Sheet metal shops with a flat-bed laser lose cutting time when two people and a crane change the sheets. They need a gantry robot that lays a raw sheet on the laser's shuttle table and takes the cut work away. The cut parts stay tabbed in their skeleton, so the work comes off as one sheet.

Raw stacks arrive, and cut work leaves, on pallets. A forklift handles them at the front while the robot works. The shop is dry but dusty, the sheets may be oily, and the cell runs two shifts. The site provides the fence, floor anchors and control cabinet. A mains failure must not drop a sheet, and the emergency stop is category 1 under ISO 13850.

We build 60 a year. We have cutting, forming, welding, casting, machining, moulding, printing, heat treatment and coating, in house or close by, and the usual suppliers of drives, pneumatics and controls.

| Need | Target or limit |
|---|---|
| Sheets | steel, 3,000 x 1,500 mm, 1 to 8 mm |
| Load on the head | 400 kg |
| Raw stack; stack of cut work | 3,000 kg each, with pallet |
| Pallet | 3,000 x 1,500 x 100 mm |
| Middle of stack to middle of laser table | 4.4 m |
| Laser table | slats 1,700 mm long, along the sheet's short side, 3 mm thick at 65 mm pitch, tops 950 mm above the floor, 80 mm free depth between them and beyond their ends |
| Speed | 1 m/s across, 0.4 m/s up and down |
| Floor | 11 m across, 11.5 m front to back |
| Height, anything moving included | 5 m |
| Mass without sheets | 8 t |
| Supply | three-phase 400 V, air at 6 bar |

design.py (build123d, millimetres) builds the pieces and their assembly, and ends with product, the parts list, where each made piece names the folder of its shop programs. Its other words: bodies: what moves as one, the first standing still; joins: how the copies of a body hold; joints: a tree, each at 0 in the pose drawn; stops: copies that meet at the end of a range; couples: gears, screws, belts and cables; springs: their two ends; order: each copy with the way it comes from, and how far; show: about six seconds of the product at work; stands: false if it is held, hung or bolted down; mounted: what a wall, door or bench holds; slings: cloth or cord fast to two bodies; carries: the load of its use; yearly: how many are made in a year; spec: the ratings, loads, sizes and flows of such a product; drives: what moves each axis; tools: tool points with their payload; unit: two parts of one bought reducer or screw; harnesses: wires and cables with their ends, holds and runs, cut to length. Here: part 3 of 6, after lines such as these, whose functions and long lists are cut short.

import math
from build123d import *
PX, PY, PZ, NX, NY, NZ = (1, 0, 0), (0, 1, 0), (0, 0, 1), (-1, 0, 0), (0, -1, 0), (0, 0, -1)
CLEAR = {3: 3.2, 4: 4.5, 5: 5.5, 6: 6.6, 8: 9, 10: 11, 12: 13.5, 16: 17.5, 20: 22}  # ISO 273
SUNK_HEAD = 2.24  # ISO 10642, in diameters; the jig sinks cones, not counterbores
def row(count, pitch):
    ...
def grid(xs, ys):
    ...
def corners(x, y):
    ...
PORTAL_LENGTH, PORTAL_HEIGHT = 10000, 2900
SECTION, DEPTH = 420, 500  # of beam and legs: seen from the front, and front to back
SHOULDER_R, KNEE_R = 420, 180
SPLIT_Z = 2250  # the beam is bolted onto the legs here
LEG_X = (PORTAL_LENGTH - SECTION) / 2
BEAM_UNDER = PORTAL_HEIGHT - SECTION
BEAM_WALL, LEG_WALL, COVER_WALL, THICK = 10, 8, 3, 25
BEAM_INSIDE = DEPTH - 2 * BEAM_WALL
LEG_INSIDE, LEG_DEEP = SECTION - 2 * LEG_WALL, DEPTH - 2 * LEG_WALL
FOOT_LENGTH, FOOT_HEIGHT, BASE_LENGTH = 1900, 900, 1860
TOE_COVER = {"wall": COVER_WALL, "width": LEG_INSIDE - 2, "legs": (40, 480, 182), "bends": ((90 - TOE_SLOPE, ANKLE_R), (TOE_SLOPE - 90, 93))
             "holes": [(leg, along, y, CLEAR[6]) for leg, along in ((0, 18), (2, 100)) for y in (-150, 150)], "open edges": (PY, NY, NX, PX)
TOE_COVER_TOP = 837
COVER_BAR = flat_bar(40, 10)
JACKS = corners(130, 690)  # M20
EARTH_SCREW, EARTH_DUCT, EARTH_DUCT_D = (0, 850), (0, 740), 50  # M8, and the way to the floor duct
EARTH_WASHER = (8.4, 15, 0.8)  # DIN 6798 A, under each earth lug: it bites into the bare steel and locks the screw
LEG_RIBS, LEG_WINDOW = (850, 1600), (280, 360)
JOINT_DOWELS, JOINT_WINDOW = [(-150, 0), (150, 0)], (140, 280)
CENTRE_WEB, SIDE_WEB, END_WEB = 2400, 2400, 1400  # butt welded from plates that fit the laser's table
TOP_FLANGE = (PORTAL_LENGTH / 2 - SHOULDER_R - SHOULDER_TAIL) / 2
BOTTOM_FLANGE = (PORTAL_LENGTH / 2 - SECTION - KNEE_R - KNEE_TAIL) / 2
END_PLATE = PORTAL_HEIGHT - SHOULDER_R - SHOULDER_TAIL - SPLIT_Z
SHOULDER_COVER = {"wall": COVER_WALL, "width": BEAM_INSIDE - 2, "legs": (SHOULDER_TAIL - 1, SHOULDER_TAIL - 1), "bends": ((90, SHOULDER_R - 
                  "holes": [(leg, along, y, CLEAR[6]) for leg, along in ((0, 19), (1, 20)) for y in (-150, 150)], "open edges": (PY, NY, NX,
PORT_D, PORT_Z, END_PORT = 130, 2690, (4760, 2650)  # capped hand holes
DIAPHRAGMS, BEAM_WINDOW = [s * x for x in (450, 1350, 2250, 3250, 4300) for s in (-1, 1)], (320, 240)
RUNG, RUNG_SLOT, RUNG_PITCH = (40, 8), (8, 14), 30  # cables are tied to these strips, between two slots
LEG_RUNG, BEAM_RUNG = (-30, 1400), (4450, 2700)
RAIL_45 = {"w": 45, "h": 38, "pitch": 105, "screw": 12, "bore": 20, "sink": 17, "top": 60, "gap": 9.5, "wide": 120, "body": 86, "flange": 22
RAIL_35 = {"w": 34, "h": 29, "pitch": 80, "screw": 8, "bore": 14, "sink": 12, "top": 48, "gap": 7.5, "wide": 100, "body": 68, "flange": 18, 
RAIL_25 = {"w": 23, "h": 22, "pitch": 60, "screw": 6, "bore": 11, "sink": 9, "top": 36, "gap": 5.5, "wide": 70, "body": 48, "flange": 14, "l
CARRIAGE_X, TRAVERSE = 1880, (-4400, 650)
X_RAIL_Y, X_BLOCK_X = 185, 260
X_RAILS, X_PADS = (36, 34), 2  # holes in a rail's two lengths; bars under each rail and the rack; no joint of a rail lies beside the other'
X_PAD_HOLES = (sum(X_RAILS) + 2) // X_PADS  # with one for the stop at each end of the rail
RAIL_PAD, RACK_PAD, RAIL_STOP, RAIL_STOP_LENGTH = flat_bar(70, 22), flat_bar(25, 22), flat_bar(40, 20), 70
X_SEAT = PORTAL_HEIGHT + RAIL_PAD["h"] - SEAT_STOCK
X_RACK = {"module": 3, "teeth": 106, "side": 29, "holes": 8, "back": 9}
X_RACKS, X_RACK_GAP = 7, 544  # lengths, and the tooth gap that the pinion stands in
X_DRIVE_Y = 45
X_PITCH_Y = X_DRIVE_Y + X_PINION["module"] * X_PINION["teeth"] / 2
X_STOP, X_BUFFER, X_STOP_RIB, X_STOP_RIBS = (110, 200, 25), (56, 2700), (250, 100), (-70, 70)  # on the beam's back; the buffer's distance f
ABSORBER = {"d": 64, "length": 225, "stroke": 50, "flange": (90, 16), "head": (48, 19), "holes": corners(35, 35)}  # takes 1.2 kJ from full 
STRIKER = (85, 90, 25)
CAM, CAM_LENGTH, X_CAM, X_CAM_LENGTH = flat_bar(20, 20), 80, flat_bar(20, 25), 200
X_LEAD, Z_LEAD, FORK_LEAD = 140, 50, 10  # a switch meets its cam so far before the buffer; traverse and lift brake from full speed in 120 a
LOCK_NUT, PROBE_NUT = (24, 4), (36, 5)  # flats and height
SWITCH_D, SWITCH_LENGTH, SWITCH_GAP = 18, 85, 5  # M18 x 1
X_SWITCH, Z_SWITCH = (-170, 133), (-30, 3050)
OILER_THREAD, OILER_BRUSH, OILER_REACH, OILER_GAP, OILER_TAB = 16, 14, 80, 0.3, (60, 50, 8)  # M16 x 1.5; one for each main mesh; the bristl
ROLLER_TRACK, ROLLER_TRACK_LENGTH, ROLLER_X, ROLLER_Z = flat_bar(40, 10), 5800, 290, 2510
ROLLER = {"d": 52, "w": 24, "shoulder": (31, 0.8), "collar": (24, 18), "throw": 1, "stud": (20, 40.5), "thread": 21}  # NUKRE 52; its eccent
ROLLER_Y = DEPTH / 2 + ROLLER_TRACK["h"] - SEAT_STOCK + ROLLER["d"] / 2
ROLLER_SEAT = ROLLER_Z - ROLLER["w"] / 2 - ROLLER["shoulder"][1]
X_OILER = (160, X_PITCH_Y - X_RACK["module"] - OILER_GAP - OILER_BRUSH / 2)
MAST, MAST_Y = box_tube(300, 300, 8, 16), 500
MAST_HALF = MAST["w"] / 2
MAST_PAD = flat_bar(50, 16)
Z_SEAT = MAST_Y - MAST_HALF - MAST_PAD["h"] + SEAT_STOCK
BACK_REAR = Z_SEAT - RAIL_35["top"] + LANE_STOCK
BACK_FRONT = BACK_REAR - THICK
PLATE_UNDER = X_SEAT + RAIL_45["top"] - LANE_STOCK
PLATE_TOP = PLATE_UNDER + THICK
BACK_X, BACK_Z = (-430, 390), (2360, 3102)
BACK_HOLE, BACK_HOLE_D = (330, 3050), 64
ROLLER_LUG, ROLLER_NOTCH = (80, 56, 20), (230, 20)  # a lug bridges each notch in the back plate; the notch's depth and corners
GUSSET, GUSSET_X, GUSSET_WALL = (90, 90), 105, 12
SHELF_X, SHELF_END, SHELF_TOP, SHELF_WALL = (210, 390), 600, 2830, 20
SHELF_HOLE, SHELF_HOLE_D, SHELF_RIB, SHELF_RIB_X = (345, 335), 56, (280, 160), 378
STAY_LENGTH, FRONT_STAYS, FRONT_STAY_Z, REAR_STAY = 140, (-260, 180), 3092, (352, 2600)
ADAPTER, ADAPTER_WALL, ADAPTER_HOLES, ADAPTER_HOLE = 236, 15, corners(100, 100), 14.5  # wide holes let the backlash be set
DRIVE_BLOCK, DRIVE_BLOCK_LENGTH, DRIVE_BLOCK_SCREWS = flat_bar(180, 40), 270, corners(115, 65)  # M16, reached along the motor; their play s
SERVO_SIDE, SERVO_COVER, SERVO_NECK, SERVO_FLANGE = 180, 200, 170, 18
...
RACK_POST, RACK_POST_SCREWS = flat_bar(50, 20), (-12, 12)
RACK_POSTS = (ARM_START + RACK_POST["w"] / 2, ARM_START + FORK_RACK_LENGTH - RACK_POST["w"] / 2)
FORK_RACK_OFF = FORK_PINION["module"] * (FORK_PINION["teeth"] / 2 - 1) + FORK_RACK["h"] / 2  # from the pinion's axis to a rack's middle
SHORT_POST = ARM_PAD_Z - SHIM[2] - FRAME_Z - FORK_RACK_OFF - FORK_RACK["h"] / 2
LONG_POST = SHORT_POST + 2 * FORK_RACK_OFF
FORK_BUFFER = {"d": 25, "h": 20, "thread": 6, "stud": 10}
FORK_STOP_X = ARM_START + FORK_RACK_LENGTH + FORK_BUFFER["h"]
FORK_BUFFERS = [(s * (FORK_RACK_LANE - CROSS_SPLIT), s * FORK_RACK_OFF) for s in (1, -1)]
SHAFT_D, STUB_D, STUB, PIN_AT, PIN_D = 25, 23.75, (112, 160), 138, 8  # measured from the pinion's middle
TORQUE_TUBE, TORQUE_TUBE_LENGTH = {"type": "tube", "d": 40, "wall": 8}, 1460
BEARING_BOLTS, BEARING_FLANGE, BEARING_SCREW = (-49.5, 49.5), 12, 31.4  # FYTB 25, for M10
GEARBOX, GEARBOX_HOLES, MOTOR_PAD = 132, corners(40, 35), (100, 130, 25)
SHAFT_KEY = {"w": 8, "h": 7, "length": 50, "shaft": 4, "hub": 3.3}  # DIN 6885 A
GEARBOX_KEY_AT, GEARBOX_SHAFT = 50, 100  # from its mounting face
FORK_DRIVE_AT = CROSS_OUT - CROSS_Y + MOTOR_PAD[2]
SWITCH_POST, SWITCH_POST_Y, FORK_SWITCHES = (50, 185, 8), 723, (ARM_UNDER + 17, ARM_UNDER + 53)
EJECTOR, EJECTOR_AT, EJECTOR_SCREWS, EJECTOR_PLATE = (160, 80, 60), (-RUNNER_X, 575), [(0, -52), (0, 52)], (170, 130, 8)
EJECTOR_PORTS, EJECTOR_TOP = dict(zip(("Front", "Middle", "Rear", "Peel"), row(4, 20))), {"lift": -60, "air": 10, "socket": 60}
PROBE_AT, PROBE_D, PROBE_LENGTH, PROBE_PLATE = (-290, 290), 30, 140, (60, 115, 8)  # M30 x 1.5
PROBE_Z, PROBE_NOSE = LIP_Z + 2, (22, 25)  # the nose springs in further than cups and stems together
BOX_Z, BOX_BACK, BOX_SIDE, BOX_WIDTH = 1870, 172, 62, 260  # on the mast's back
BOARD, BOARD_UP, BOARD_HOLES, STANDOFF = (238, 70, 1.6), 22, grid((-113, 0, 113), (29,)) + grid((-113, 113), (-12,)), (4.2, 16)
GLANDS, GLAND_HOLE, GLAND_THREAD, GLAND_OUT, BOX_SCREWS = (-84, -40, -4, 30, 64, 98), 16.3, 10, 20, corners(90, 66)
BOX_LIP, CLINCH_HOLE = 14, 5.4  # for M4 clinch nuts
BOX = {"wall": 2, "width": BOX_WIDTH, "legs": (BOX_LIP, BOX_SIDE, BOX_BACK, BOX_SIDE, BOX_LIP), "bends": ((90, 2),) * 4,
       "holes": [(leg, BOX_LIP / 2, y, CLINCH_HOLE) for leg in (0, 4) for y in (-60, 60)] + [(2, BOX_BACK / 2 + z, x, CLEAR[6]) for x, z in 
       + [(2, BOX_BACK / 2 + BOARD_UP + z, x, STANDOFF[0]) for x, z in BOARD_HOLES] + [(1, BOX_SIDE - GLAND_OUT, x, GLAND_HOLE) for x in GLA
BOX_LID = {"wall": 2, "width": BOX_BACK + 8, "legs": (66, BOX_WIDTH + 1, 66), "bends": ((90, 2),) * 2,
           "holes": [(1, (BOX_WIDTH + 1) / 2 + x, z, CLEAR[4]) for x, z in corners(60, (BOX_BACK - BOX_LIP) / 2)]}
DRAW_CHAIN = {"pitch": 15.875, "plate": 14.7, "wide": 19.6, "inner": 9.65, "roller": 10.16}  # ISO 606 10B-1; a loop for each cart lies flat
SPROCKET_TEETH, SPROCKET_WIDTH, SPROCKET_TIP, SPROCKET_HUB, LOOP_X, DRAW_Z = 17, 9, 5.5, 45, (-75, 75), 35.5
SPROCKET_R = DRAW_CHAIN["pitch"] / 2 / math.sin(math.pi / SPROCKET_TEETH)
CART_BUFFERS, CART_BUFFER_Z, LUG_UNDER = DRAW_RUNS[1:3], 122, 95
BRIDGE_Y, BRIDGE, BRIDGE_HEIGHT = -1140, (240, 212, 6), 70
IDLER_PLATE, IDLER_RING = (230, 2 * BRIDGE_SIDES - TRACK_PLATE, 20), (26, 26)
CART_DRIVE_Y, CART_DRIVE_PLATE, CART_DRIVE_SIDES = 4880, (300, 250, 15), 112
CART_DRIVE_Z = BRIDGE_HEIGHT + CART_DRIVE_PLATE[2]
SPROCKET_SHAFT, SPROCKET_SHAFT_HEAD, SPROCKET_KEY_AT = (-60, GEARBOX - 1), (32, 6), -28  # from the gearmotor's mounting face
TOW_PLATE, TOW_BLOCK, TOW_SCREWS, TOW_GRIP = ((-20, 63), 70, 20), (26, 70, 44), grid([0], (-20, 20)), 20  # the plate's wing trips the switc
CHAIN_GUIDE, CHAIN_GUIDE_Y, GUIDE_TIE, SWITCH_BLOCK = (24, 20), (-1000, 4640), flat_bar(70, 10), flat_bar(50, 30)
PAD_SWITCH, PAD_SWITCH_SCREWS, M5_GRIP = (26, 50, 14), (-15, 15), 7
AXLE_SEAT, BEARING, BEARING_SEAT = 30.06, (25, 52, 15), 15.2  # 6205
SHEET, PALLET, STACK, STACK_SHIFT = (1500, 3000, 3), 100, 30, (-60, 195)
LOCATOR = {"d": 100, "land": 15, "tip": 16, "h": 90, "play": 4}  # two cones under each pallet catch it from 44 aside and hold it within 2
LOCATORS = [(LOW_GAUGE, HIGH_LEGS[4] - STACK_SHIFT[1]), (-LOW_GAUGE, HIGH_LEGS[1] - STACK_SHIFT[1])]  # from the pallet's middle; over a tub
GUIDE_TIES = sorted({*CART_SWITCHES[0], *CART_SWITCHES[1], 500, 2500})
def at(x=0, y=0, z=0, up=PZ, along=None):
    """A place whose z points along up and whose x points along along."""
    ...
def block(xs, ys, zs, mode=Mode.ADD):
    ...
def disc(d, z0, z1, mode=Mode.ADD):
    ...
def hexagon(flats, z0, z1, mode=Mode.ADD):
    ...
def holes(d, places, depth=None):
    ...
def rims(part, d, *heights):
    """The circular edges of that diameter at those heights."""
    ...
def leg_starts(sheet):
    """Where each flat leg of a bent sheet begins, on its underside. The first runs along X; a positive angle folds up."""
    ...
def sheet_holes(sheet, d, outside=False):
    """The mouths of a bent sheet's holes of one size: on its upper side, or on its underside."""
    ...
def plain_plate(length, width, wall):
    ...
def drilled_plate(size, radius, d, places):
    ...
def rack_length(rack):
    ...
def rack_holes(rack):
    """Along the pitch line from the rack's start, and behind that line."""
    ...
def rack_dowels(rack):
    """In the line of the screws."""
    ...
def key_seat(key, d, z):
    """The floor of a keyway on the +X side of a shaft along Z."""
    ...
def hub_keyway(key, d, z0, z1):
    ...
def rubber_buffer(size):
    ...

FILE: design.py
def make_end_buffer():
    return rubber_buffer(BUFFER)


def make_fork_buffer():
    return rubber_buffer(FORK_BUFFER)


def make_traverse_buffer():
    """Stands on its flange."""
    (side, wall), (head, cap), length = ABSORBER["flange"], ABSORBER["head"], ABSORBER["length"]
    with BuildPart() as buffer:
        add(drilled_plate((side, side, wall), 6, CLEAR[10], ABSORBER["holes"]))
        disc(ABSORBER["d"], 0, length - cap - ABSORBER["stroke"])
        disc(22, 0, length)
        disc(head, length - cap, length)
        fillet(rims(buffer, head, length), 3)
    return buffer.part


def make_lubricator():
    """The cartridge stands on z = 0, and the brush points to -Z."""
    with BuildPart() as unit:
        disc(OILER_BRUSH, -OILER_REACH, 0)
        disc(OILER_THREAD, -14, 0)
        hexagon(22, 0, 12)
        disc(50, 12, 85)
        fillet(rims(unit, 50, 12, 85), 6)
    return unit.part


def make_proximity_switch():
    """Its face is on z = 0, and its M12 socket at the other end."""
    with BuildPart() as switch:
        disc(SWITCH_D, 0, SWITCH_LENGTH - 6)
        disc(12, 0, SWITCH_LENGTH)
    return switch.part


def make_cart_switch():
    with BuildPart() as switch:
        block(row(2, PAD_SWITCH[0]), row(2, PAD_SWITCH[1]), (0, PAD_SWITCH[2]))
        with Locations(*[(0, y, PAD_SWITCH[2]) for y in PAD_SWITCH_SCREWS]):
            CounterBoreHole(CLEAR[5] / 2, 5, PAD_SWITCH[2] - M5_GRIP)
    return switch.part


def make_thickness_probe():
    with BuildPart() as probe:
        disc(PROBE_NOSE[0], 0, PROBE_NOSE[1])
        disc(PROBE_D, PROBE_NOSE[1], PROBE_LENGTH - 10)
        disc(12, 0, PROBE_LENGTH)
    return probe.part


def make_switch_lock_nut():
    return make_nut(SWITCH_D, *LOCK_NUT)


def make_probe_lock_nut():
    return make_nut(PROBE_D, *PROBE_NUT)


def bulkhead(thread, flats, bore):
    """Screwed into the panel from outside, with a mouth at its outer end."""
    with BuildPart() as coupler:
        disc(thread, -25, 22)
        hexagon(flats, 0, 5)
        disc(bore, 8, 22, Mode.SUBTRACT)
    return coupler.part


def make_motor_socket():
    return bulkhead(25, 30, 20)


def make_signal_socket():
    return bulkhead(16, 19, 11)


def make_air_inlet():
    with BuildPart() as inlet:
        add(bulkhead(20, 24, 12))
        Hole(4)
    return inlet.part


def make_emergency_stop_button():
    with BuildPart() as button:
        disc(22, -15, 0)
        disc(20, -45, 0)
        disc(30, 0, 18)
        disc(40, 18, 32)
        fillet(rims(button, 40, 32), 6)
    return button.part


def make_stop_button_nut():
    return make_nut(22, 27, 6)


def make_cable_gland():
    with BuildPart() as gland:
        disc(16, -GLAND_THREAD, 21)
        hexagon(19, 0, 5)
        hexagon(19, 9, 18)
        Hole(CABLE_D["sensor"] / 2)
    return gland.part


def make_trunk_gland():
    with BuildPart() as gland:
        add(make_cable_gland())
        Hole(CABLE_D["head"] / 2)
    return gland.part


def make_valve_gland():
    with BuildPart() as gland:
        add(make_cable_gland())
        Hole(CABLE_D["valves"] / 2)
    return gland.part


def make_vacuum_generator():
    length, width, height = EJECTOR
    with BuildPart() as unit:
        block(row(2, length), row(2, width), (0, height))
        fillet(unit.edges().filter_by(Axis.X).group_by(Axis.Z)[-1], 8)
        block((-20, 20), row(2, width + 44), (0, 6))
        with Locations(*[at(-length / 2, y, height / 2, NX) for y in EJECTOR_PORTS.values()], *[(x, 0, height) for x in EJECTOR_TOP.values()]):
            disc(16, 0, 15)
        holes(CLEAR[6], EJECTOR_SCREWS)
    return unit.part


def make_suction_cup():
    """The lip is on z = 0."""
    lip = CUP_D / 2
    with BuildPart() as cup:
        with BuildSketch(Plane.XZ):
            Polygon((3, 10), (lip - 22, 10), (lip - 3, 0), (lip, 0), (lip, 3), (lip - 18, 17), (16, CUP_HEIGHT), (3, CUP_HEIGHT), align=None)
        revolve(axis=Axis.Z)
        disc(CUP_THREAD[0], CUP_HEIGHT, CUP_HEIGHT + CUP_THREAD[2])
        Hole(3)
    return cup.part


def stem_valve(ways):
    """Screws onto a stem, and is its stop; a push-in port points each of the ways."""
    reach, height = VALVE_PORT
    with BuildPart() as valve:
        disc(20, 0, height + 10)
        with Locations(*[at(0, 0, height, way) for way in ways]):
            disc(13, 0, reach)
            disc(6, 0, reach, Mode.SUBTRACT)
        disc(STEM_THREAD, 0, STEM_LENGTH - STEM_SHOULDER + 2, Mode.SUBTRACT)
        disc(STEM_BORE, 0, height + 4, Mode.SUBTRACT)
    return valve.part


def make_saving_valve():
    return stem_valve([PX, NX])


def make_end_saving_valve():
    return stem_valve([PX])


def make_flange_bearing_housing():
    with BuildPart() as housing:
        with BuildSketch() as outline:
            Polygon((-65, -12), (0, -36), (65, -12), (65, 12), (0, 36), (-65, 12), align=None)
            fillet(outline.vertices(), 12)
        extrude(amount=BEARING_FLANGE)
        disc(62, 0, 27)
        Hole(16.9)
        disc(42.1, 11.95, 20.05, Mode.SUBTRACT)  # ball track
        holes(11.5, grid(BEARING_BOLTS, [0]))
    return housing.part


def make_flange_bearing_inner_ring():
    with BuildPart() as ring:
        disc(33.7, 1.7, 35.8)
        disc(42, 12, 20)  # balls
        Hole(SHAFT_D / 2)
        holes(6, [at(0, 20, BEARING_SCREW, PY)], 20)
    return ring.part


def make_wheel_bearing_inner_ring():
    with BuildPart() as ring:
        disc(33.6, 0, BEARING[2])
        Hole(BEARING[0] / 2)
    return ring.part


def make_wheel_bearing_outer_ring():
    with BuildPart() as ring:
        disc(BEARING[1], 0, BEARING[2])
        Hole(16.85)
    return ring.part


def parallel_key(key):
    with BuildPart() as piece:
        with BuildSketch():
            SlotOverall(key["length"], key["w"])
        extrude(amount=key["h"])
    return piece.part


def make_pinion_key():
    return parallel_key(PINION_KEY)


def make_shaft_key():
    return parallel_key(SHAFT_KEY)


def make_spring_pin():
    with BuildPart() as pin:
        disc(PIN_D, *row(2, TORQUE_TUBE["d"]))
        chamfer(pin.edges().filter_by(GeomType.CIRCLE), 0.75)
        Hole(PIN_D / 2 - 1.5)
        block((0, PIN_D), (-0.5, 0.5), row(2, TORQUE_TUBE["d"]), Mode.SUBTRACT)
    return pin.part


def sprocket_rim():
    with BuildSketch() as outline:
        Circle(SPROCKET_R + SPROCKET_TIP)
        with PolarLocations(SPROCKET_R, SPROCKET_TEETH):
            Circle(DRAW_CHAIN["roller"] / 2, mode=Mode.SUBTRACT)
            Polygon((-2, -4.6), (8, -9), (8, 9), (-2, 4.6), align=None, mode=Mode.SUBTRACT)
    extrude(outline.sketch, amount=SPROCKET_WIDTH / 2, both=True)


def make_drive_sprocket():
    """The origin is the middle of the teeth."""
    face = CART_DRIVE_Z - DRAW_Z
    with BuildPart() as wheel:
        sprocket_rim()
        disc(SPROCKET_HUB, 0, face - 0.5)
        Hole(SHAFT_D / 2)
        hub_keyway(SHAFT_KEY, SHAFT_D, -SPROCKET_WIDTH, face)
        holes(8, [at(SPROCKET_HUB / 2, 0, face + SPROCKET_KEY_AT, PX)], SPROCKET_HUB / 4)
    return wheel.part


def make_idler_sprocket():
    with BuildPart() as wheel:
        sprocket_rim()
        disc(SPROCKET_HUB, -6, 6)
        Hole(IDLER_RING[0] / 2 + 0.05)
        disc(IDLER_RING[0] + 8.1, -3.05, 3.05, Mode.SUBTRACT)  # ball track
    return wheel.part


def make_idler_inner_ring():
    foot = IDLER_PLATE[2] - DRAW_Z
    with BuildPart() as ring:
        disc(IDLER_RING[0], foot, foot + IDLER_RING[1])
        disc(IDLER_RING[0] + 8, -3, 3)  # balls
        Hole(8)
    return ring.part


def make_draw_chain():
    # Drawn as a band with a groove for the teeth, without its links
    plate, centres = DRAW_CHAIN["plate"], CART_DRIVE_Y - BRIDGE_Y
    with BuildPart() as chain:
        with BuildSketch():
            SlotCenterToCenter(centres, 2 * SPROCKET_R + plate)
            SlotCenterToCenter(centres, 2 * SPROCKET_R - plate, mode=Mode.SUBTRACT)
        extrude(amount=DRAW_CHAIN["wide"] / 2, both=True)
        with BuildSketch():
            SlotCenterToCenter(centres, 2 * (SPROCKET_R + SPROCKET_TIP))
        extrude(amount=DRAW_CHAIN["inner"] / 2, both=True, mode=Mode.SUBTRACT)
    return chain.part


def make_chain_guide():
    (width, height), floor = CHAIN_GUIDE, DRAW_Z - DRAW_CHAIN["wide"] / 2 - GUIDE_TIE["h"]
    with BuildPart() as strip:
        block(CHAIN_GUIDE_Y, row(2, width), (0, height))
        block(CHAIN_GUIDE_Y, row(2, DRAW_CHAIN["plate"] + 2), (floor, height), Mode.SUBTRACT)
        with Locations(*[(y, 0, height) for y in GUIDE_TIES]):
            CounterBoreHole(CLEAR[5] / 2, 5, height - M5_GRIP)
    return strip.part


def make_chain_anchor():
    """Hangs from z = 0; both ends of the chain are pinned to its tensioning bolts."""
    (width, length, height), roof = TOW_BLOCK, DRAW_Z + DRAW_CHAIN["wide"] / 2 - LUG_UNDER + TOW_PLATE[2]
    with BuildPart() as anchor:
        block(row(2, width), row(2, length), (-height, 0))
        block(row(2, DRAW_CHAIN["plate"]), row(2, length), (-height, roof), Mode.SUBTRACT)
        with Locations(*[at(x, y, -height, NZ) for x, y in TOW_SCREWS]):
            CounterBoreHole(CLEAR[8] / 2, 7, height - TOW_GRIP)
    return anchor.part


def make_pallet():
    with BuildPart() as pallet:
        add(plain_plate(*SHEET[:2], PALLET))  # a welded frame, drawn as a block
        holes(LOCATOR["d"] + LOCATOR["play"], [(s * x, s * y) for x, y in LOCATORS for s in (-1, 1)], LOCATOR["h"] + LOCATOR["play"])  # it fits either way round
    return pallet.part


def make_sheet_stack():
    return plain_plate(*SHEET[:2], STACK)


def make_raw_sheet():
    return plain_plate(*SHEET)  # the machine's own format, which passes between the open forks


# ---- Standard parts ----
CAP_HEADS = {5: (8.5, 4), 6: (10, 5), 8: (13, 6), 10: (16, 8), 12: (18, 10), 16: (24, 14)}  # ISO 4762: head, key
ROUND_HEADS = {3: (5.6, 2.4, 2), 4: (7.6, 2.2, 2.5), 6: (10.5, 3.3, 4)}  # ISO 7045 and ISO 7380: head, height, key


def make_cap_screw(d, length):
    head, key = CAP_HEADS[d]
    with BuildPart() as screw:
        disc(d, -length, 0)
        disc(head, 0, d)
        hexagon(key, 0.45 * d, d, Mode.SUBTRACT)
    return screw.part


def make_sunk_screw(d, length):
    r = SUNK_HEAD * d / 2
    with BuildPart() as screw:
        disc(d, -length, 0)
        Cone(d / 2, r, r - d / 2, align=(Align.CENTER, Align.CENTER, Align.MAX))
        hexagon(CAP_HEADS[d][1] - 2, -0.44 * d, 0, Mode.SUBTRACT)
    return screw.part


def make_round_head_screw(d, length):
    head, height, key = ROUND_HEADS[d]
    with BuildPart() as screw:
        disc(head, 0, height)
        chamfer(rims(screw, head, height), 0.6 * height)
        disc(d, -length, 0)
        hexagon(key, 0.4 * height, height, Mode.SUBTRACT)
    return screw.part


def make_hexagon_bolt(d, length):
    with BuildPart() as bolt:
        disc(d, -length, 0)
        hexagon(1.5 * d, 0, 0.625 * d)
    return bolt.part


def make_set_screw(d, length):
    with BuildPart() as screw:
        disc(d, -length, 0)
        hexagon(d / 2, -0.39 * length, 0, Mode.SUBTRACT)
    return screw.part


def make_nut(d, flats, height):
    with BuildPart() as piece:
        hexagon(flats, 0, height)
        Hole(d / 2)
    return piece.part


def make_earth_lock_washer():
    with BuildPart() as washer:
        disc(EARTH_WASHER[1], 0, EARTH_WASHER[2])  # pressed flat; its teeth are not drawn
        Hole(EARTH_WASHER[0] / 2)
    return washer.part


def make_dowel(d, length):
    with BuildPart() as pin:
        disc(d, 0, length)
        chamfer(rims(pin, d, 0, length), d / 10)
    return pin.part


def make_clinch_nut():
    with BuildPart() as piece:
        disc(CLINCH_HOLE, -0.9, 0)
        disc(7.9, 0, 2)
        Hole(2)
    return piece.part


def make_board_standoff():
    with BuildPart() as standoff:
        disc(STANDOFF[0], 0, STANDOFF[1])
        Hole(1.5)
    return standoff.part


# ---- Layout, in the order of assembly ----
PLACES, BODIES, JOINS = {}, {"portal": []}, []
HALF_TURN, FLIP = Rot(0, 0, 180), Rot(180, 0, 0)


def upright(x, y, z, facing):
    """A place whose y points up."""
    return at(x, y, z, facing, (-facing[1], facing[0], 0))


def both(*places):
    """These places, then the same turned round."""
    return [turn * place for turn in (Location(), HALF_TURN) for place in places]


def spots(places, points, z=0, turn=Location()):
    """A pattern of holes, at height z of each place."""
    return [place * Pos(x, y, z) * turn for place in places for x, y in points]


def place_of(copy):
    piece, number = copy.rsplit("-", 1)
    return PLACES[piece][int(number) - 1]


def all_of(*pieces):
    return [f"{piece}-{k + 1}" for piece in pieces for k in range(len(PLACES[piece]))]


def point(place, *xyz):
    return [round(v, 3) for v in (place * Pos(*xyz)).position]


def heading(place, way):
    return [round(v, 6) for v in (place * Pos(*way)).position - place.position]


def each(*lists):
    return [[copy] for copies in lists for copy in copies]


def nearest(copy, others):
    return min(others, key=lambda other: round((place_of(other).position - place_of(copy).position).length, 1))


def join(copies, kind, *lists):
    """Joins each copy to the nearest one of each list."""
    for copy in copies:
        for other in (nearest(copy, others) for others in lists):
            if [copy, other, kind] not in JOINS and [other, copy, kind] not in JOINS:
                JOINS.append([copy, other, kind])


class Stage:
    """A sub-assembly, built aside in its own frame."""

    def __init__(self, name, body="portal", frame=Location()):
        self.name, self.body, self.frame, self.steps = name, body, frame, []

    def within(self, body, frame):
        """Goes on with the same sub-assembly, on another body and in another frame."""
        stage = Stage(self.name, body, frame)
        stage.steps = self.steps
        return stage

    def step(self, copies, way, travel=300):
        self.steps.append({"put": copies, "from": way, "travel": travel} if self.steps else {"put": copies})

    def route(self, **way_in):
        """The last step's way in, where one straight move won't do."""
        self.steps[-1] = {"put": self.steps[-1]["put"], **way_in}

    def copies(self, piece, places, body=None):
        known = PLACES.setdefault(piece, [])
        names = [f"{piece}-{len(known) + k + 1}" for k in range(len(places))]
        known += [self.frame * place for place in places]
        for name, owner in zip(names, body if isinstance(body, list) else [body or self.body] * len(names)):
            BODIES.setdefault(owner, []).append(name)
        return names

    def put(self, piece, places, way=None, travel=300, body=None, butted=False, **joins):
        """Each copy comes from way, or along its own z. Butted copies touch, and go in one by one."""
        names, steps = self.copies(piece, places, body), {}
        for name in names:
            coming = heading(self.frame, way) if way else heading(place_of(name), PZ)
            steps.setdefault((tuple(coming), name if butted else None), []).append(name)
        for (coming, _), copies in steps.items():
            self.step(copies, list(coming), travel)
        for kind, lists in joins.items():
            join(names, kind, *lists)
        return names

    def seam(self, piece, places, way=None, travel=300, weld=()):
        """Pieces in a row, each butt welded to the one before."""
        names = self.put(piece, places, way, travel, butted=True, weld=weld)
        JOINS.extend([a, b, "weld"] for a, b in zip(names[1:], names))
        return names

    def unit(self, parts, way, travel=300):
        """The parts of one bought unit: piece, place and body of each."""
        names = [self.copies(piece, [place], body)[0] for piece, place, body in parts]
        self.step(names, heading(self.frame, way), travel)
        return each(names)

    def fit(self, stage, way, travel=300):
        first = not self.steps
        self.steps.append({"group": stage.name, "steps": stage.steps})
        self.steps.append({"put": ["@" + stage.name]} if first else {"put": ["@" + stage.name], "from": heading(self.frame, way), "travel": travel})


def cam_middle(end, length, lead):
    """How far an axis has gone when the middle of that end's cam stands at the switch."""
    return end + math.copysign(1, end) * (length / 2 - lead)


def cover_bars(places, cover, legs):
    """Under the screws of a cover: behind its underside if it begins hollow, else behind its upper side."""
    depth = -COVER_BAR["h"] / 2 if cover is TOE_COVER else cover["wall"] + COVER_BAR["h"] / 2
    seats = sorted({(leg, along) for leg, along, _, _ in cover["holes"] if leg in legs})
    return [place * leg_starts(cover)[leg] * Pos(along, 0, depth) * Rot(0, 0, 90) for place in places for leg, along in seats]


def sheet_screws(places, sheet, d, outside=False):
    return [place * hole for place in places for hole in sheet_holes(sheet, d, outside)]


def fit_rails(stage, name, size, places, screws, screw):
    stage.put(name, places, butted=True)
    stage.put(screw, spots(places, grid(screws, [0]), size["h"] - size["sink"]))


def fit_clamps(stage, name, places, body=None, height=CHAIN_H, screw="Cap screw M6x45"):
    stage.put(name, places, travel=120, body=body)
    stage.put(screw, spots(places, grid([0], CLAMP_SCREWS), height / 2), travel=100, body=body)


PANEL_PLACE = upright(0, DEPTH / 2, PANEL_Z, PY)


def build_leg(name, side):
    """Fillet welds, MAG, as on all the frames; the seams round the top plate are laid in a ground vee and dressed flush."""
    leg = Stage(name, frame=Pos(side * LEG_X, 0, 0))
    base = leg.put("Base plate", [Pos()])
    front = leg.put("Leg face", [upright(0, -LEG_DEEP / 2, THICK, NY)], weld=[base])
    ribs = leg.put("Leg rib", [Pos(0, 0, z) for z in LEG_RIBS], PY, weld=[front])
    top = leg.put("Leg top plate", [Pos(0, 0, SPLIT_Z - THICK)], PY, weld=[front])
    if side > 0:
        leg.put("Leg rung", [upright(LEG_RUNG[0], 0, LEG_RUNG[1], PX)], weld=[front])
    rear = leg.put("Leg service face" if side > 0 else "Leg face", [upright(0, LEG_DEEP / 2, THICK, PY)], travel=750, weld=each(base, ribs, top))
    feet = leg.put("Foot plate", both(upright(LEG_INSIDE / 2, 0, 0, PX)), weld=[base, front, rear, ribs])
    leg.put("Leg side", both(upright(LEG_INSIDE / 2, 0, (FOOT_HEIGHT + SPLIT_Z) / 2, PX)), weld=[feet, front, rear, top])
    covers = both(at(0, DEPTH / 2, TOE_COVER_TOP, PY, NZ))
    leg.put("Toe bar", cover_bars(covers, TOE_COVER, [2]), weld=each(feet))
    leg.put("Dowel pin 16x40", spots([Pos()], JOINT_DOWELS, SPLIT_Z - 20), press=[top])
    if side > 0:
        leg.put("Air receiver", [Pos(0, 0, THICK)])
        leg.route(path=[[0, 450, 0], [0, 0, SPLIT_Z]])
        leg.put("Cap screw M10x25", spots([Pos()], RECEIVER_SCREWS, THICK + 8), travel=900)
        leg.put("Earth lock washer", [Pos(*EARTH_SCREW, THICK)], travel=500)
        leg.put("Earth screw M8x10", [Pos(*EARTH_SCREW, THICK + EARTH_WASHER[2])], travel=500)
    leg.put("Hexagon bolt M20x50", spots([Pos()], JACKS, 50), travel=500)
    leg.put("Toe cover", covers, travel=750)
    leg.put("Button screw M6x12", sheet_screws(covers, TOE_COVER, CLEAR[6]))
    return leg


def build_socket_panel():
    panel = Stage("socket panel", frame=Pos(LEG_X, 0, 0) * PANEL_PLACE)
    panel.put("Socket panel", [Pos()])
    for name, points in (("Motor socket", BIG_SOCKETS), ("Signal socket", SMALL_SOCKETS), ("Air inlet", AIR_INLETS)):
        panel.put(name, spots([Pos()], points, PANEL[2]))
    panel.put("Emergency stop button", [Pos(*STOP_BUTTON, PANEL[2])])
    panel.put("Stop button nut", [Pos(*STOP_BUTTON) * FLIP])
    return panel


SHOULDERS = both(at(PORTAL_LENGTH / 2 - SHOULDER_R - SHOULDER_COVER["legs"][0], 0, PORTAL_HEIGHT, NZ, PX))


def build_beam():
    beam, middle, web, end = Stage("beam"), BEAM_UNDER + SECTION / 2, BEAM_INSIDE / 2, PORTAL_LENGTH / 2
    bottom = beam.seam("Bottom flange", [Pos(x, 0, BEAM_UNDER) for x in row(4, BOTTOM_FLANGE)])
    walls = beam.put("Beam diaphragm", [upright(x - LEG_WALL / 2, 0, middle, PX) for x in DIAPHRAGMS], PZ, weld=[bottom])
    knees = beam.put("Knee strip", both(at(2 * BOTTOM_FLANGE, 0, BEAM_UNDER + BEAM_WALL, NZ, PX)), weld=[bottom])
    joints = beam.put("Beam joint plate", both(Pos(LEG_X, 0, SPLIT_Z)), NZ, weld=[knees])
    ends = beam.put("Beam end plate", both(upright(end - BEAM_WALL, 0, SPLIT_Z + END_PLATE / 2, PX)), weld=[joints])
    webs, buffers = [], []
    for way, face in ((NY, -web), (PY, web + BEAM_WALL)):
        centre = beam.put("Centre web", [upright(0, face, middle, NY)], way, weld=each(bottom[1:3]))
        sides = beam.put("Side web", [upright(x, face, middle, NY) for x in row(2, CENTRE_WEB + SIDE_WEB)], way, weld=[centre, bottom, bottom[1:3]])
        right = beam.put("Ported end web", [upright(end, face, SPLIT_Z, NY)], way, weld=[sides, bottom, knees, joints, ends])
        left = beam.put("End web", [upright(-end, face - BEAM_WALL, SPLIT_Z, PY)], way, weld=[sides, bottom, knees, joints, ends])
        webs.append(centre + sides + right + left)
        join(walls, "weld", webs[-1])
    beam.put("Beam rung", [at(BEAM_RUNG[0], 0, BEAM_RUNG[1], PZ, PY)], weld=webs)
    beam.put("Shoulder bar", cover_bars(SHOULDERS, SHOULDER_COVER, [0, 1]), PZ, 500, weld=webs)
    lids = [Pos(x, 0, PORTAL_HEIGHT - BEAM_WALL) for x in row(4, TOP_FLANGE)]
    top = beam.seam("Top flange", lids[:3], weld=webs + [side[1:3] for side in webs])
    top += beam.put("Slotted top flange", lids[3:], weld=[top] + webs)
    join(webs[0][3:] + webs[1][3:], "weld", top)
    pad_z, pitch, lines = PORTAL_HEIGHT + RAIL_PAD["h"] / 2, RAIL_45["pitch"], row(2, 2 * X_RAIL_Y)
    length, start = rack_length(X_RACK), CARRIAGE_X - X_RACK_GAP * math.pi * X_RACK["module"]
    rack_line, flanges = Pos(start + X_RACKS * length / 2, X_PITCH_Y - rack_holes(X_RACK)[0][1], pad_z), [top[1:3], top[::3]]
    beam.seam("Rack pad", [rack_line * Pos(x) for x in row(X_PADS, X_RACKS * length / X_PADS)], weld=flanges)
    for y in lines:
        beam.seam("Rail pad", [Pos(x, y, pad_z) for x in row(X_PADS, X_PAD_HOLES * pitch)], weld=flanges)
    beam.put("Roller track", [at(0, (DEPTH + ROLLER_TRACK["h"]) / 2, ROLLER_Z, PY)], weld=each(webs[1][:3]))
    beam.put("Traverse cam", [Pos(CARRIAGE_X + X_SWITCH[0] + cam_middle(x, X_CAM_LENGTH, X_LEAD), X_SWITCH[1], PORTAL_HEIGHT + X_CAM["h"] / 2) for x in TRAVERSE], weld=[top])
    trays = [at(CHAIN_FIXED_X + CHAIN_TAB - (k + 0.5) * TRAY_LENGTH, CHAIN_Y + TRAY_FLOOR / 2 + 2 * TRAY_WALL, PORTAL_HEIGHT + TRAY["legs"][0] + 2 * TRAY_WALL, NY, NZ) for k in range(TRAYS)]
    beam.put("Chain tray", trays, PZ, butted=True, weld=[top])
    for travel, edge, s in zip(TRAVERSE, BACK_X, (-1, 1)):
        x = CARRIAGE_X + travel + edge + s * (STRIKER[2] + ABSORBER["length"])
        stop = beam.put("Traverse stop", [at(x, DEPTH / 2, X_BUFFER[1], (s, 0, 0), PY)], PY, weld=[webs[1]])
        ribs = [at(x + s * X_STOP[2], DEPTH / 2, X_BUFFER[1] + z - s * GUSSET_WALL / 2, (0, 0, s), (s, 0, 0)) for z in X_STOP_RIBS]
        beam.put("Traverse stop rib", ribs, PY, weld=[webs[1][1:3], stop])
        buffers.append(at(x, DEPTH / 2 + X_BUFFER[0], X_BUFFER[1], (-s, 0, 0)))
    beam.put("Traverse buffer", buffers)
    beam.put("Cap screw M10x35", spots(buffers, ABSORBER["holes"], ABSORBER["flange"][1]))
    for name, count, other, s in zip(("Traverse rail", "Short traverse rail"), X_RAILS, X_RAILS[::-1], (1, -1)):
        fit_rails(beam, name, RAIL_45, both(Pos(s * other * pitch / 2, -X_RAIL_Y, X_SEAT)), row(count, pitch), "Cap screw M12x35")
    racks = [at(start + (k + 1) * length, X_PITCH_Y, X_SEAT, PZ, NX) for k in range(X_RACKS)]
    beam.put("Traverse rack", racks[-1:])
    beam.put("Cap screw M8x35", spots(racks, rack_holes(X_RACK), X_RACK["side"] - 9))
    for side, way in zip(webs, (NY, PY)):
        beam.put("Port cap", [at(x, way[1] * DEPTH / 2, z, way) for x, z in ((0, PORT_Z), END_PORT)], snap=[side])
    beam.put("Beam grommet", [Pos(CABLE_SLOT_X, CHAIN_Y, PORTAL_HEIGHT)], snap=[top])
    return beam


CARRIAGE = Pos(CARRIAGE_X, 0, 0)
X_REDUCER, Z_REDUCER = Pos(0, X_DRIVE_Y, PLATE_TOP + ADAPTER_WALL), at(*Z_DRIVE, PX, NZ)
X_BLOCKS = spots([Pos()], corners(X_BLOCK_X, X_RAIL_Y), X_SEAT)
SUPPORT_ROLLERS = ("left support roller", "right support roller")


def build_reducer(axis, place, length, bracket, bracket_place, thickness, screw):
    """The reducer on its bracket, with its pinion: keyed on the traverse, flanged on the lift. A tooth points at the rack."""
    name, out = axis.capitalize(), heading(place, NZ)
    drive, turning = Stage(axis + " reducer", "carriage", CARRIAGE), axis + " pinion"
    shaft = at(*place.position, heading(place, PZ), PY)
    drive.unit([(name + " reducer case", place, None), (name + " reducer output", shaft, turning), (name + " reducer input", place * Pos(0, 0, length), axis + " rotor")], out)
    drive.put(bracket, [bracket_place], out)
    drive.put(screw, spots([place], REDUCER_HOLES, -thickness, FLIP))
    if axis == "lift":
        face = -Z_FLANGE[1] - Z_PINION["face"]
        drive.put("Lift pinion", [shaft * Pos(0, 0, face)], out, body=turning)
        drive.put("Cap screw M16x60", spots([shaft], Z_FLANGE_HOLES, face, FLIP), body=turning)
    else:
        key_top = OUTPUT_D / 2 - PINION_KEY["shaft"] + PINION_KEY["h"]
        drive.put("Pinion key", [shaft * key_seat(PINION_KEY, OUTPUT_D, PINION_LENGTH / 2 - OUTPUT_LENGTH)], body=turning)
        drive.put("Traverse pinion", [shaft * Pos(0, 0, -OUTPUT_LENGTH)], out, body=turning)
        drive.put("Set screw M8x8", [shaft * at(key_top + 8, 0, PINION_SCREW - OUTPUT_LENGTH, PX)], body=turning)
    return drive


def build_balance_cylinder(name, place):
    cylinder, rod = Stage(name, "mast", CARRIAGE), Pos(place.position.X, CYLINDER_Y, ROD_Z)
    cylinder.unit([("Balance cylinder body", place, "carriage"), ("Balance cylinder rod", rod, None)], PZ)
    cylinder.put("Thin nut M20x1.5", [rod * FLIP])
    cylinder.put("Rod coupler", [rod * Pos(0, 0, LUG_TOP - ROD_Z)], NZ)
    return cylinder


def fit_servo(stage, axis, place):
    name = axis.capitalize()
    stage.unit([(name + " servo stator", place, "carriage"), (name + " servo rotor", place, axis + " rotor")], heading(place, PZ), 450)
    stage.put("Cap screw M12x35", spots([place], SERVO_HOLES, SERVO_FLANGE), travel=500, body="carriage")

def build_mast():
    mast, front = Stage("mast", "mast", CARRIAGE), MAST_Y - MAST_HALF
    tube = mast.put("Mast tube", [at(0, MAST_Y, MAST_FOOT_Z + MAST_LENGTH / 2, PY, PZ)])
    mast.put("Mast foot", [Pos(0, MAST_Y, MAST_FOOT_Z - THICK)], NZ, weld=[tube])
    mast.put("Mast cap", [Pos(0, MAST_Y, MAST_FOOT_Z + MAST_LENGTH)], weld=[tube])
    mast.put("Mast pad", [at(x, front - MAST_PAD["h"] / 2, Z_RAIL_MID, NY, PZ) for x in row(2, 2 * Z_RAIL_X)], weld=[tube])
    mast.put("Lift cam", [at(Z_SWITCH[0], front - CAM["h"] / 2, Z_SWITCH[1] - cam_middle(z, CAM_LENGTH, Z_LEAD), NY, PZ) for z in LIFT], weld=[tube])
    length = rack_length(Z_RACK)
    rack = at(-MAST_HALF - RACK_SEAT, Z_PITCH_Y, Z_DRIVE[2] - Z_RACK_GAP * math.pi * Z_RACK["module"] + length, NX, NZ)
    bar_y = Z_PITCH_Y - rack_holes(Z_RACK)[0][1] + RACK_BAR["w"] / 2 - RACK_BAR_EDGE
    seat = mast.put("Rack bar", [at(-MAST_HALF - RACK_BAR["h"] / 2, bar_y, rack.position.Z - length / 2, NX, NZ)], weld=[tube])
    for way, lug, rib in ((PX, Pos(MAST_HALF, 0, LUG_TOP - LUG_WALL), at(MAST_HALF, LUG_RIB_Y, LUG_TOP - LUG_WALL, PY, PX)),
                          (NX, at(-MAST_HALF, 0, LUG_TOP, NZ, NX), at(-MAST_HALF, LUG_RIB_Y + GUSSET_WALL, LUG_TOP - LUG_WALL, NY, NX))):
        plate = mast.put("Rod lug", [lug], way, weld=[tube])
        mast.put("Lug rib", [rib], way, weld=[tube, plate])
        mast.put("Lug post", [at(way[0] * (Z_BUFFER[0] + BUFFER["d"]), Z_BUFFER[1], (LUG_TOP + ROD_Z) / 2, PX, PZ)], PZ, weld=[plate])
        root = at(way[0] * MAST_HALF, Z_BUFFER[1], SHELF_TOP + BUFFER["h"] - LIFT[0], PZ, way)
        stop = mast.put("Mast stop", [root * Pos(MAST_STOP[0] / 2, 0, 0)], way, weld=[tube])
        mast.put("Stop rib", [root * upright(0, GUSSET_WALL / 2, THICK, NY)], way, weld=[tube, stop])
    arms = mast.put("Duct arm", [Pos(0, MAST_Y + MAST_HALF, z) for z in DUCT_ARMS], PY, weld=[tube])
    mast.put("Mast duct", [at(MAST_CHAIN_X, DUCT_Y, sum(DUCT_Z) / 2, PY, PZ)], weld=each(arms))
    fit_rails(mast, "Lift rail", RAIL_35, [at(x, Z_SEAT, Z_RAIL_MID, NY, PZ) for x in row(2, 2 * Z_RAIL_X)], Z_RAIL_HOLES, "Cap screw M8x30")
    mast.put("Lift rack", [rack])
    mast.put("Cap screw M8x45", spots([rack], rack_holes(Z_RACK), Z_RACK["side"] - 9))
    mast.put("Dowel pin 12x40", spots([rack], rack_dowels(Z_RACK), 1 - RACK_SEAT), press=[seat])
    for z in Z_BLOCKS:
        mast.put("Lift block", [at(x, Z_SEAT, z, NY, PZ) for x in row(2, 2 * Z_RAIL_X)], PZ, 1800, "carriage")
    return mast


BOX_PLACE = at(0, MAST_Y + MAST_HALF + BOX_SIDE + 4 * BOX["wall"], BOX_Z + BOX["legs"][0] - BOX_BACK / 2, NY, NZ)
BOX_LID_PLACE = at(-BOX_LID["legs"][1] / 2 - 2 * BOX_LID["wall"], BOX_PLACE.position.Y - BOX_LID["legs"][0] - BOX_LID["wall"], BOX_Z, PX, PY)


def build_head_box():
    box = Stage("head box", "mast", CARRIAGE)
    shell = box.put("Head box", [BOX_PLACE])
    board = upright(0, MAST_Y + MAST_HALF + STANDOFF[1], BOX_Z + BOARD_UP, PY)
    box.put("Board standoff", spots([board], BOARD_HOLES, -STANDOFF[1]), NY, 50, press=[shell])
    box.put("Clinch nut", sheet_screws([BOX_PLACE], BOX, CLINCH_HOLE), travel=20, press=[shell])
    mouths = sheet_screws([BOX_PLACE], BOX, GLAND_HOLE, outside=True)
    box.put("Trunk gland", mouths[:1])
    box.put("Valve gland", mouths[1:2])
    box.put("Cable gland", mouths[2:])
    box.put("Thin nut M16x1.5", sheet_screws([BOX_PLACE], BOX, GLAND_HOLE), travel=30)
    box.put("Head board", [board])
    box.put("Pan screw M3x6", spots([board], BOARD_HOLES, BOARD[2]))
    return box


def build_carriage():
    carriage = Stage("carriage", "carriage", CARRIAGE)
    shelf_under = SHELF_TOP - SHELF_WALL
    back = carriage.put("Back plate", [upright(0, BACK_REAR, BACK_Z[0], NY)])
    plate = carriage.put("Carriage plate", [Pos(0, 0, PLATE_UNDER)], NY, weld=[back])
    carriage.put("Carriage gusset", [upright(x + GUSSET_WALL / 2, BACK_FRONT, PLATE_TOP, NX) for x in row(2, 2 * GUSSET_X)], PZ, weld=[back, plate])
    shelves = carriage.put("Cylinder shelf", [Pos(0, 0, shelf_under), at(0, 0, SHELF_TOP, NZ, NX)], PY, weld=[back])
    carriage.put("Shelf rib", [at(x, BACK_REAR, shelf_under, NX, PY) for x in (SHELF_RIB_X + GUSSET_WALL, -SHELF_RIB_X)], PY, 400, weld=[back])
    JOINS.extend([f"Shelf rib-{k + 1}", shelf, "weld"] for k, shelf in enumerate(shelves))
    carriage.put("Strike plate", [upright(x, BACK_FRONT + STRIKER[0] / 2, X_BUFFER[1], way) for x, way in zip(BACK_X, (NX, PX))], weld=[back])
    shelf = carriage.put("Drive shelf", [Pos(0, 0, BACK_Z[0])], NZ, weld=[back])
    hanger_x, tips = Z_DRIVE[0] - DRIVE_BLOCK["h"] - THICK, 2 * Z_DRIVE[1] - Z_PITCH_Y - Z_PINION["module"]
    hanger = carriage.put("Drive hanger", [upright(hanger_x, *Z_DRIVE[1:], PX)], NZ, weld=[back, shelf])
    oiler = upright(hanger_x - OILER_TAB[0] / 2, tips - OILER_GAP - OILER_REACH, Z_DRIVE[2], NY)
    carriage.put("Lubricator tab", [oiler * Pos(0, 0, -OILER_TAB[2])], NX, weld=[hanger])
    lugs = [Pos(x, BACK_FRONT, ROLLER_SEAT - ROLLER_LUG[2]) for x in row(2, 2 * ROLLER_X)]
    carriage.put("Roller lug", lugs, PY, 400, weld=[back])
    carriage.put("Chain post", [upright(MAST_CHAIN_X, MAST_CHAIN_Y - CHAIN_H / 2, SHELF_TOP, NY)], PZ, weld=[shelves[1:]])
    carriage.put("Cable stay", [at(x, BACK_FRONT - STAY_LENGTH / 2, FRONT_STAY_Z, PZ, PY) for x in FRONT_STAYS], weld=[back])
    carriage.put("Cable stay", [upright(REAR_STAY[0], BACK_REAR + STAY_LENGTH / 2, REAR_STAY[1], PX)], PY, 400, weld=[back])
    carriage.put("Back plate grommet", [at(BACK_HOLE[0], BACK_REAR, BACK_HOLE[1], PY)], travel=400, snap=[back])
    carriage.put("Shelf grommet", [Pos(*SHELF_HOLE, SHELF_TOP)], snap=[shelves[:1]])
    carriage.put("End buffer", [Pos(s * Z_BUFFER[0], Z_BUFFER[1], SHELF_TOP) for s in (1, -1)])
    carriage.put("End buffer", [Pos(s * (Z_BUFFER[0] + BUFFER["d"]), Z_BUFFER[1], shelf_under) * FLIP for s in (1, -1)], travel=450)
    rollers = spots(lugs, [(-ROLLER["throw"], ROLLER_Y - BACK_FRONT)], ROLLER_LUG[2])
    for body, roller in zip(SUPPORT_ROLLERS, rollers):
        carriage.unit([("Support roller stud", roller, None), ("Support roller ring", roller, body)], PZ)
        carriage.route(path=[[0, 0, 45], [0, 400, 0]])
    carriage.put("Thin nut M20x1.5", spots(rollers, [(0, 0)], -ROLLER_LUG[2], FLIP), travel=450)
    mount = at(Z_DRIVE[0] - DRIVE_BLOCK["h"] / 2, *Z_DRIVE[1:], PX, PZ)
    carriage.fit(build_reducer("lift", Z_REDUCER, Z_REDUCER_LENGTH, "Reducer mount", mount, DRIVE_BLOCK["h"], "Cap screw M12x55"), PY)
    carriage.put("Cap screw M16x60", spots([mount], DRIVE_BLOCK_SCREWS, DRIVE_BLOCK["h"] / 2))
    carriage.put("Lubricator", [oiler])
    fit_servo(carriage, "lift", Z_REDUCER * Pos(0, 0, Z_REDUCER_LENGTH))
    carriage.fit(build_mast(), PY, 600)
    carriage.put("Sunk screw M10x40", spots([at(x, BACK_FRONT, z, NY, PZ) for x, z in grid(row(2, 2 * Z_RAIL_X), Z_BLOCKS)], RAIL_35["holes"]), travel=600)
    for side, way in (("right", PX), ("left", NX)):
        cylinder = at(way[0] * CYLINDER_X, CYLINDER_Y, SHELF_TOP, PZ, way)
        carriage.fit(build_balance_cylinder(side + " balance cylinder", cylinder), PZ, 2000)
        carriage.put("Cap screw M10x35", spots([cylinder], CYLINDER_HOLES, -SHELF_WALL, FLIP))
        carriage.put("Nut M20x1.5", [cylinder * Pos(0, 0, LUG_TOP - LUG_WALL - SHELF_TOP) * FLIP], body="mast")
    carriage.put("Proximity switch", [at(Z_SWITCH[0], MAST_Y - MAST_HALF - CAM["h"] - SWITCH_GAP, Z_SWITCH[1], NY)])
    carriage.put("Switch lock nut", [at(Z_SWITCH[0], BACK_FRONT, Z_SWITCH[1], NY)], travel=600)
    carriage.fit(build_head_box(), PY)
    carriage.put("Button screw M6x12", sheet_screws([BOX_PLACE], BOX, CLEAR[6]), body="mast")
    return carriage


def fit_traverse_drive(site):
    carriage = site.within("carriage", CARRIAGE)
    carriage.put("Proximity switch", [Pos(*X_SWITCH, PORTAL_HEIGHT + X_CAM["h"] + SWITCH_GAP)])
    carriage.put("Switch lock nut", [Pos(*X_SWITCH, PLATE_TOP)])
    carriage.fit(build_reducer("traverse", X_REDUCER, X_REDUCER_LENGTH, "Reducer plate", Pos(0, X_DRIVE_Y, PLATE_TOP), ADAPTER_WALL, "Cap screw M12x30"), PZ)
    carriage.put("Cap screw M12x35", spots([X_REDUCER], ADAPTER_HOLES))
    fit_servo(carriage, "traverse", X_REDUCER * Pos(0, 0, X_REDUCER_LENGTH))
    carriage.put("Lubricator", [Pos(*X_OILER, PLATE_TOP)])


HEAD = Pos(CARRIAGE_X, MAST_Y, 0)
FORK_DRIVE = at(0, CROSS_Y + FORK_DRIVE_AT, FRAME_Z, PY, PZ)
EJECTOR_PLACE = Pos(*EJECTOR_AT, CUP_UNDER + EJECTOR_PLATE[2])
LIFTERS = both(*[Pos(x, LIFTER_Y, LIFTER_Z) for x in row(2, 2 * RUNNER_X)])  # rear left, rear right, front right, front left
VACUUM_ZONES = {zone: [(x, out) for x in xs] + [(x, back) for x in reversed(xs)]  # the cups in the order that the hose reaches them
                for zone, xs, out, back in (("Rear", OUTER_CUPS, *CUP_ROWS[1:]), ("Front", OUTER_CUPS, -CUP_ROWS[1], -CUP_ROWS[2]), ("Middle", INNER_CUPS, CUP_ROWS[0], -CUP_ROWS[0]))}
CUPS = [cup for zone in VACUUM_ZONES.values() for cup in zone]


def weld_head_frame(head):
    seat = head.put("Mast seat", [Pos(0, 0, FRAME_TOP)])
    middles = head.put("Middle tube", both(Pos(0, MIDDLE_Y, FRAME_Z)), NZ, weld=[seat])
    sides = head.put("Side tube", both(at(SIDE_X, 0, FRAME_Z, PZ, PY)), weld=each(middles))
    shorts = head.put("Short tube", [at(x, y, FRAME_Z, PZ, PY) for x, y in corners(SHORT_X, CROSS_IN - SHORT_LENGTH / 2)], weld=[middles])
    inner = head.put("Cross tube", both(Pos(0, ARM_YS[1], FRAME_Z)), weld=each(sides) + [shorts[:2], shorts[2:]])
    stop_places = [upright(x, y, FRAME_Z, PX) for x, y in grid((FORK_STOP_X, -FORK_STOP_X - ARM_PAD), row(2, 2 * CROSS_Y))]
    stops = head.put("Fork stop", stop_places, PZ, weld=[inner])
    outer = head.put("Cross tube", both(Pos(0, ARM_YS[0], FRAME_Z)), weld=[stops[:2], stops[2:]])
    hangers = head.put("Beam hanger", both(*[upright(CROSS_HALF, y, HANGER_UNDER, PX) for y in row(2, 2 * CROSS_Y)]), weld=[inner, outer])
    lines = [y + step for y in row(2, 2 * CROSS_Y) for step in row(2, 2 * CROSS_SPLIT)]
    ribs = head.put("Hanger rib", both(*[upright(CROSS_HALF, y - GUSSET_WALL / 2, HANGER_UNDER, PY) for y in lines]), NZ, weld=[hangers, inner + outer])
    feet = head.put("Hanger foot", spots([Pos()], corners(GUIDE_BEAM_X, CROSS_Y), HANGER_UNDER - HANGER_WALL), NZ, weld=[hangers])
    join(ribs, "weld", feet)
    head.put("Hanger gusset", both(*[upright(CROSS_HALF + HANGER_WALL, y + GUSSET_WALL / 2, HANGER_UNDER, NY) for y in lines]), PZ, weld=[hangers, feet])
    head.put("Fork rail pad", both(*[Pos(FORK_RAIL_MID, y, FRAME_TOP + FORK_RAIL_PAD["h"] / 2) for y in ARM_YS]), weld=[inner + outer])
    head.put("Cup cylinder pad", both(*[upright(x, CROSS_IN - LIFTER_PAD["h"] / 2, FRAME_Z, NY) for x in row(2, 2 * RUNNER_X)]), PZ, weld=[inner])
    head.put("Gearmotor pad", [FORK_DRIVE * Pos(0, 0, -MOTOR_PAD[2])], PZ, weld=[outer])
    post = head.put("Switch post", [upright(SHORT_X, SWITCH_POST_Y, FRAME_TOP, NY)], PZ, weld=[shorts])
    head.put("Cable stay", [Pos(SHORT_X, SWITCH_POST_Y - RUNG[0] / 2, FRAME_TOP + SWITCH_POST[1])], weld=[post])
    head.put("Cable stay", [Pos(-SIDE_X - FRAME_HALF - STAY_LENGTH / 2, y, FRAME_Z - 12) for y in HOSE_STAYS], weld=[sides])
    head.put("Switch tab", [Pos(SHORT_X + CUP_SWITCH_TAB[0] / 2, CUP_SWITCH[1], FRAME_TOP)], weld=[shorts])
    head.put("Dowel pin 12x40", spots([Pos()], MAST_DOWELS, FRAME_TOP + 5), press=[seat])
    head.put("Fork buffer", spots(stop_places[:2], FORK_BUFFERS, 0, FLIP) + spots(stop_places[2:], FORK_BUFFERS, ARM_PAD))


def fit_fork_drive(head):
    head.put("Torque tube", [at(0, 0, FRAME_Z, PZ, PY)], PY, 2200, "fork shaft")
    for name, way, inward in (("Front pinion shaft", NY, PY), ("Rear pinion shaft", PY, NY)):
        bearing, shaft = upright(0, way[1] * CROSS_IN, FRAME_Z, inward), at(0, way[1] * CROSS_Y, FRAME_Z, inward, PZ)
        head.unit([("Flange bearing housing", bearing, None), ("Flange bearing inner ring", bearing, "fork shaft")], PZ)
        head.put("Hexagon bolt M10x50", spots([bearing], grid(BEARING_BOLTS, [0]), BEARING_FLANGE))
        head.put(name, [shaft], way, 300, "fork shaft")
        head.put("Set screw M6x6", [bearing * at(0, SHAFT_D / 2 + 6, BEARING_SCREW, PY)], body="fork shaft")
        head.put("Spring pin", [shaft * at(z=PIN_AT, up=PX)], body="fork shaft", press=[["Torque tube-1"], [name + "-1"]])
    head.put("Shaft key", [FORK_DRIVE * key_seat(SHAFT_KEY, SHAFT_D, GEARBOX_KEY_AT)], body="fork shaft")
    head.unit([("Fork gearmotor case", FORK_DRIVE, None), ("Fork gearmotor output", FORK_DRIVE, "fork shaft")], PY, 250)
    head.put("Cap screw M8x150", spots([FORK_DRIVE], GEARBOX_HOLES, GEARBOX))


def build_guide_beam(side, frame):
    beam, end = Stage(side + " guide beam", "mast", frame), COMB_LENGTH / 2 - GUIDE_END
    tube = beam.put("Guide beam", [at(GUIDE_BEAM_X, 0, TINE_Z, PZ, PY)])
    beam.put("Guide beam end", [upright(GUIDE_BEAM_X, way[1] * end, TINE_Z, way) for way in (NY, PY)], weld=[tube])
    pads = beam.put("Guide beam pad", [Pos(GUIDE_BEAM_X, y, GUIDE_TOP) for y in row(2, 2 * CROSS_Y)], weld=[tube])
    stripper = beam.put("Stripper bar", [at(STRIPPER_X + STRIPPER_WALL + STRIPPER_TUBE["w"] / 2, 0, GUIDE_TOP + STRIPPER_TUBE["h"] / 2 - STRIPPER_TUBE["r"], PZ, PY)], weld=each(pads))
    beam.put("Stripper comb", [upright(STRIPPER_X, y, TINE_Z, PX) for y in row(2, STRIPPER_LENGTH)], NX, butted=True, weld=[stripper])
    sleeves = [at(GUIDE_BEAM_X + GUIDE_BEAM["w"] / 2 + SLEEVE_COLLAR[1], y, TINE_Z, NX) for y in TINES]
    beam.put("Tine sleeve", sleeves, PX, press=[tube])
    beam.put("Sleeve circlip", [sleeve * Pos(0, 0, CIRCLIP_AT) for sleeve in sleeves], travel=60)
    return beam


FORK_CAM_Y = ARM_YS[1] - ARM["w"] / 2 - CAM["w"] / 2


def build_comb_arm(name, body, frame, y, post, length):
    arm = Stage(name, body, frame)
    tube = arm.put("Comb arm", [Pos((ARM_START + COMB_OUT) / 2, y, ARM_UNDER + ARM["h"] / 2)])
    upright_post = arm.put("Arm post", [at(SPINE_X, y, ARM_UNDER - POST_LENGTH / 2, PX, PZ)], NZ, weld=[tube])
    arm.put("Post foot", [Pos(SPINE_X, y, POST_SEAT + SHIM[2])], NZ, weld=[upright_post])
    arm.put("Arm gusset", [at(SPINE_X - ARM["h"] / 2, y + LEG_WALL / 2, ARM_UNDER, NY, NX)], weld=[tube, upright_post])
    arm.put("Arm pad", [Pos(x, y, ARM_PAD_Z) for x in FORK_BLOCKS], NZ, weld=[tube])
    pads = arm.put("Rack post pad", [Pos(x, y, ARM_PAD_Z) for x in RACK_POSTS], NZ, weld=[tube])
    arm.put(post, [at(x, y + FORK_RACK_LANE, ARM_PAD_Z - length / 2, PY, NZ) for x in RACK_POSTS], NZ, weld=[pads])
    if (body, y) == ("right fork", ARM_YS[1]):
        past = CAM_LENGTH / 4 - FORK_LEAD
        arm.put("Fork cam", [Pos(SHORT_X + x, FORK_CAM_Y, z) for x, z in zip((-past, FORK_STROKE + past), FORK_SWITCHES)], weld=[tube])
    return arm


def build_spine(side, body, frame):
    spine = Stage(side + " spine", body, frame)
    tube = spine.put("Comb spine", [at(SPINE_X, 0, TINE_Z, PZ, PY)])
    spine.put("Spine pad", [Pos(SPINE_X, y, SPINE_TOP) for y in ARM_YS], weld=[tube])
    return spine


def fit_fork(head, side, turn):
    """The right fork's racks lie over the pinions, the left one's under them."""
    body, over = side + " fork", side == "right"
    fork = head.within(body, HEAD * turn)
    rails = [Pos(FORK_RAIL_MID, y, FORK_SEAT) for y in ARM_YS]
    fit_rails(head, "Fork rail", RAIL_25, [turn * rail for rail in rails], FORK_RAIL_HOLES, "Cap screw M6x25")
    lanes, rack_z = [y + FORK_RACK_LANE for y in ARM_YS], FRAME_Z + (FORK_RACK_OFF if over else -FORK_RACK_OFF)
    shims = spots([Pos()], grid(RACK_POSTS, lanes), rack_z + FORK_RACK["h"] / 2)
    if over:
        fork.put("Fork rack", [at(0, y, rack_z, NZ) for y in lanes], PZ)
        fork.put("Rack shim", shims)
    for x in FORK_BLOCKS:
        fork.put("Fork block", [Pos(x, y, FORK_SEAT) for y in ARM_YS], PX, 950)
    for k, y in enumerate(ARM_YS):
        post = ("Short rack post", SHORT_POST) if over else ("Long rack post", LONG_POST)
        fork.fit(build_comb_arm(f"{side} arm {k + 1}", body, fork.frame, y, *post), PZ, 600)
        fork.put("Cap screw M8x20", spots([Pos(x, y, ARM_UNDER) for x in FORK_BLOCKS], RAIL_25["holes"]))
    if not over:
        fork.put("Rack shim", shims, NZ)
        fork.put("Fork rack", [Pos(0, y, rack_z) for y in lanes], NZ)
    fork.put("Cap screw M8x45" if over else "Sunk screw M8x45", spots(spots([Pos()], grid(RACK_POSTS, lanes), rack_z), grid(RACK_POST_SCREWS, [0]), -FORK_RACK["h"] / 2, FLIP))
    fork.fit(build_guide_beam(side, fork.frame), NZ)
    fork.put("Cap screw M10x25", spots([Pos(GUIDE_BEAM_X, y, HANGER_UNDER) for y in row(2, 2 * CROSS_Y)], HANGER_SCREWS), body="mast")
    fork.put("Post shim", [Pos(SPINE_X, y, POST_SEAT) for y in ARM_YS], NZ)
    fork.fit(build_spine(side, body, fork.frame), NZ)
    fork.put("Cap screw M8x20", spots([Pos(SPINE_X, y, POST_SEAT) for y in ARM_YS], POST_SCREWS, SHIM[2] + ARM_PAD))
    fork.put("Tine", [Pos(COMB_OUT, y, TINE_Z) for y in TINES], PX, 1300)
    fork.put("Set screw M6x20", spots([Pos(SPINE_X, 0, SPINE_TOP)], grid(TINE_SCREWS, TINES)))


CUP_BODIES = [f"cup {k + 1}" for k in range(len(CUPS))]
SPRUNG_CUPS, PEEL_BODY = [cup for cup in CUPS if cup != PEEL_CUP], CUP_BODIES[CUPS.index(PEEL_CUP)]
SPRUNG_BODIES = [body for body in CUP_BODIES if body != PEEL_BODY]
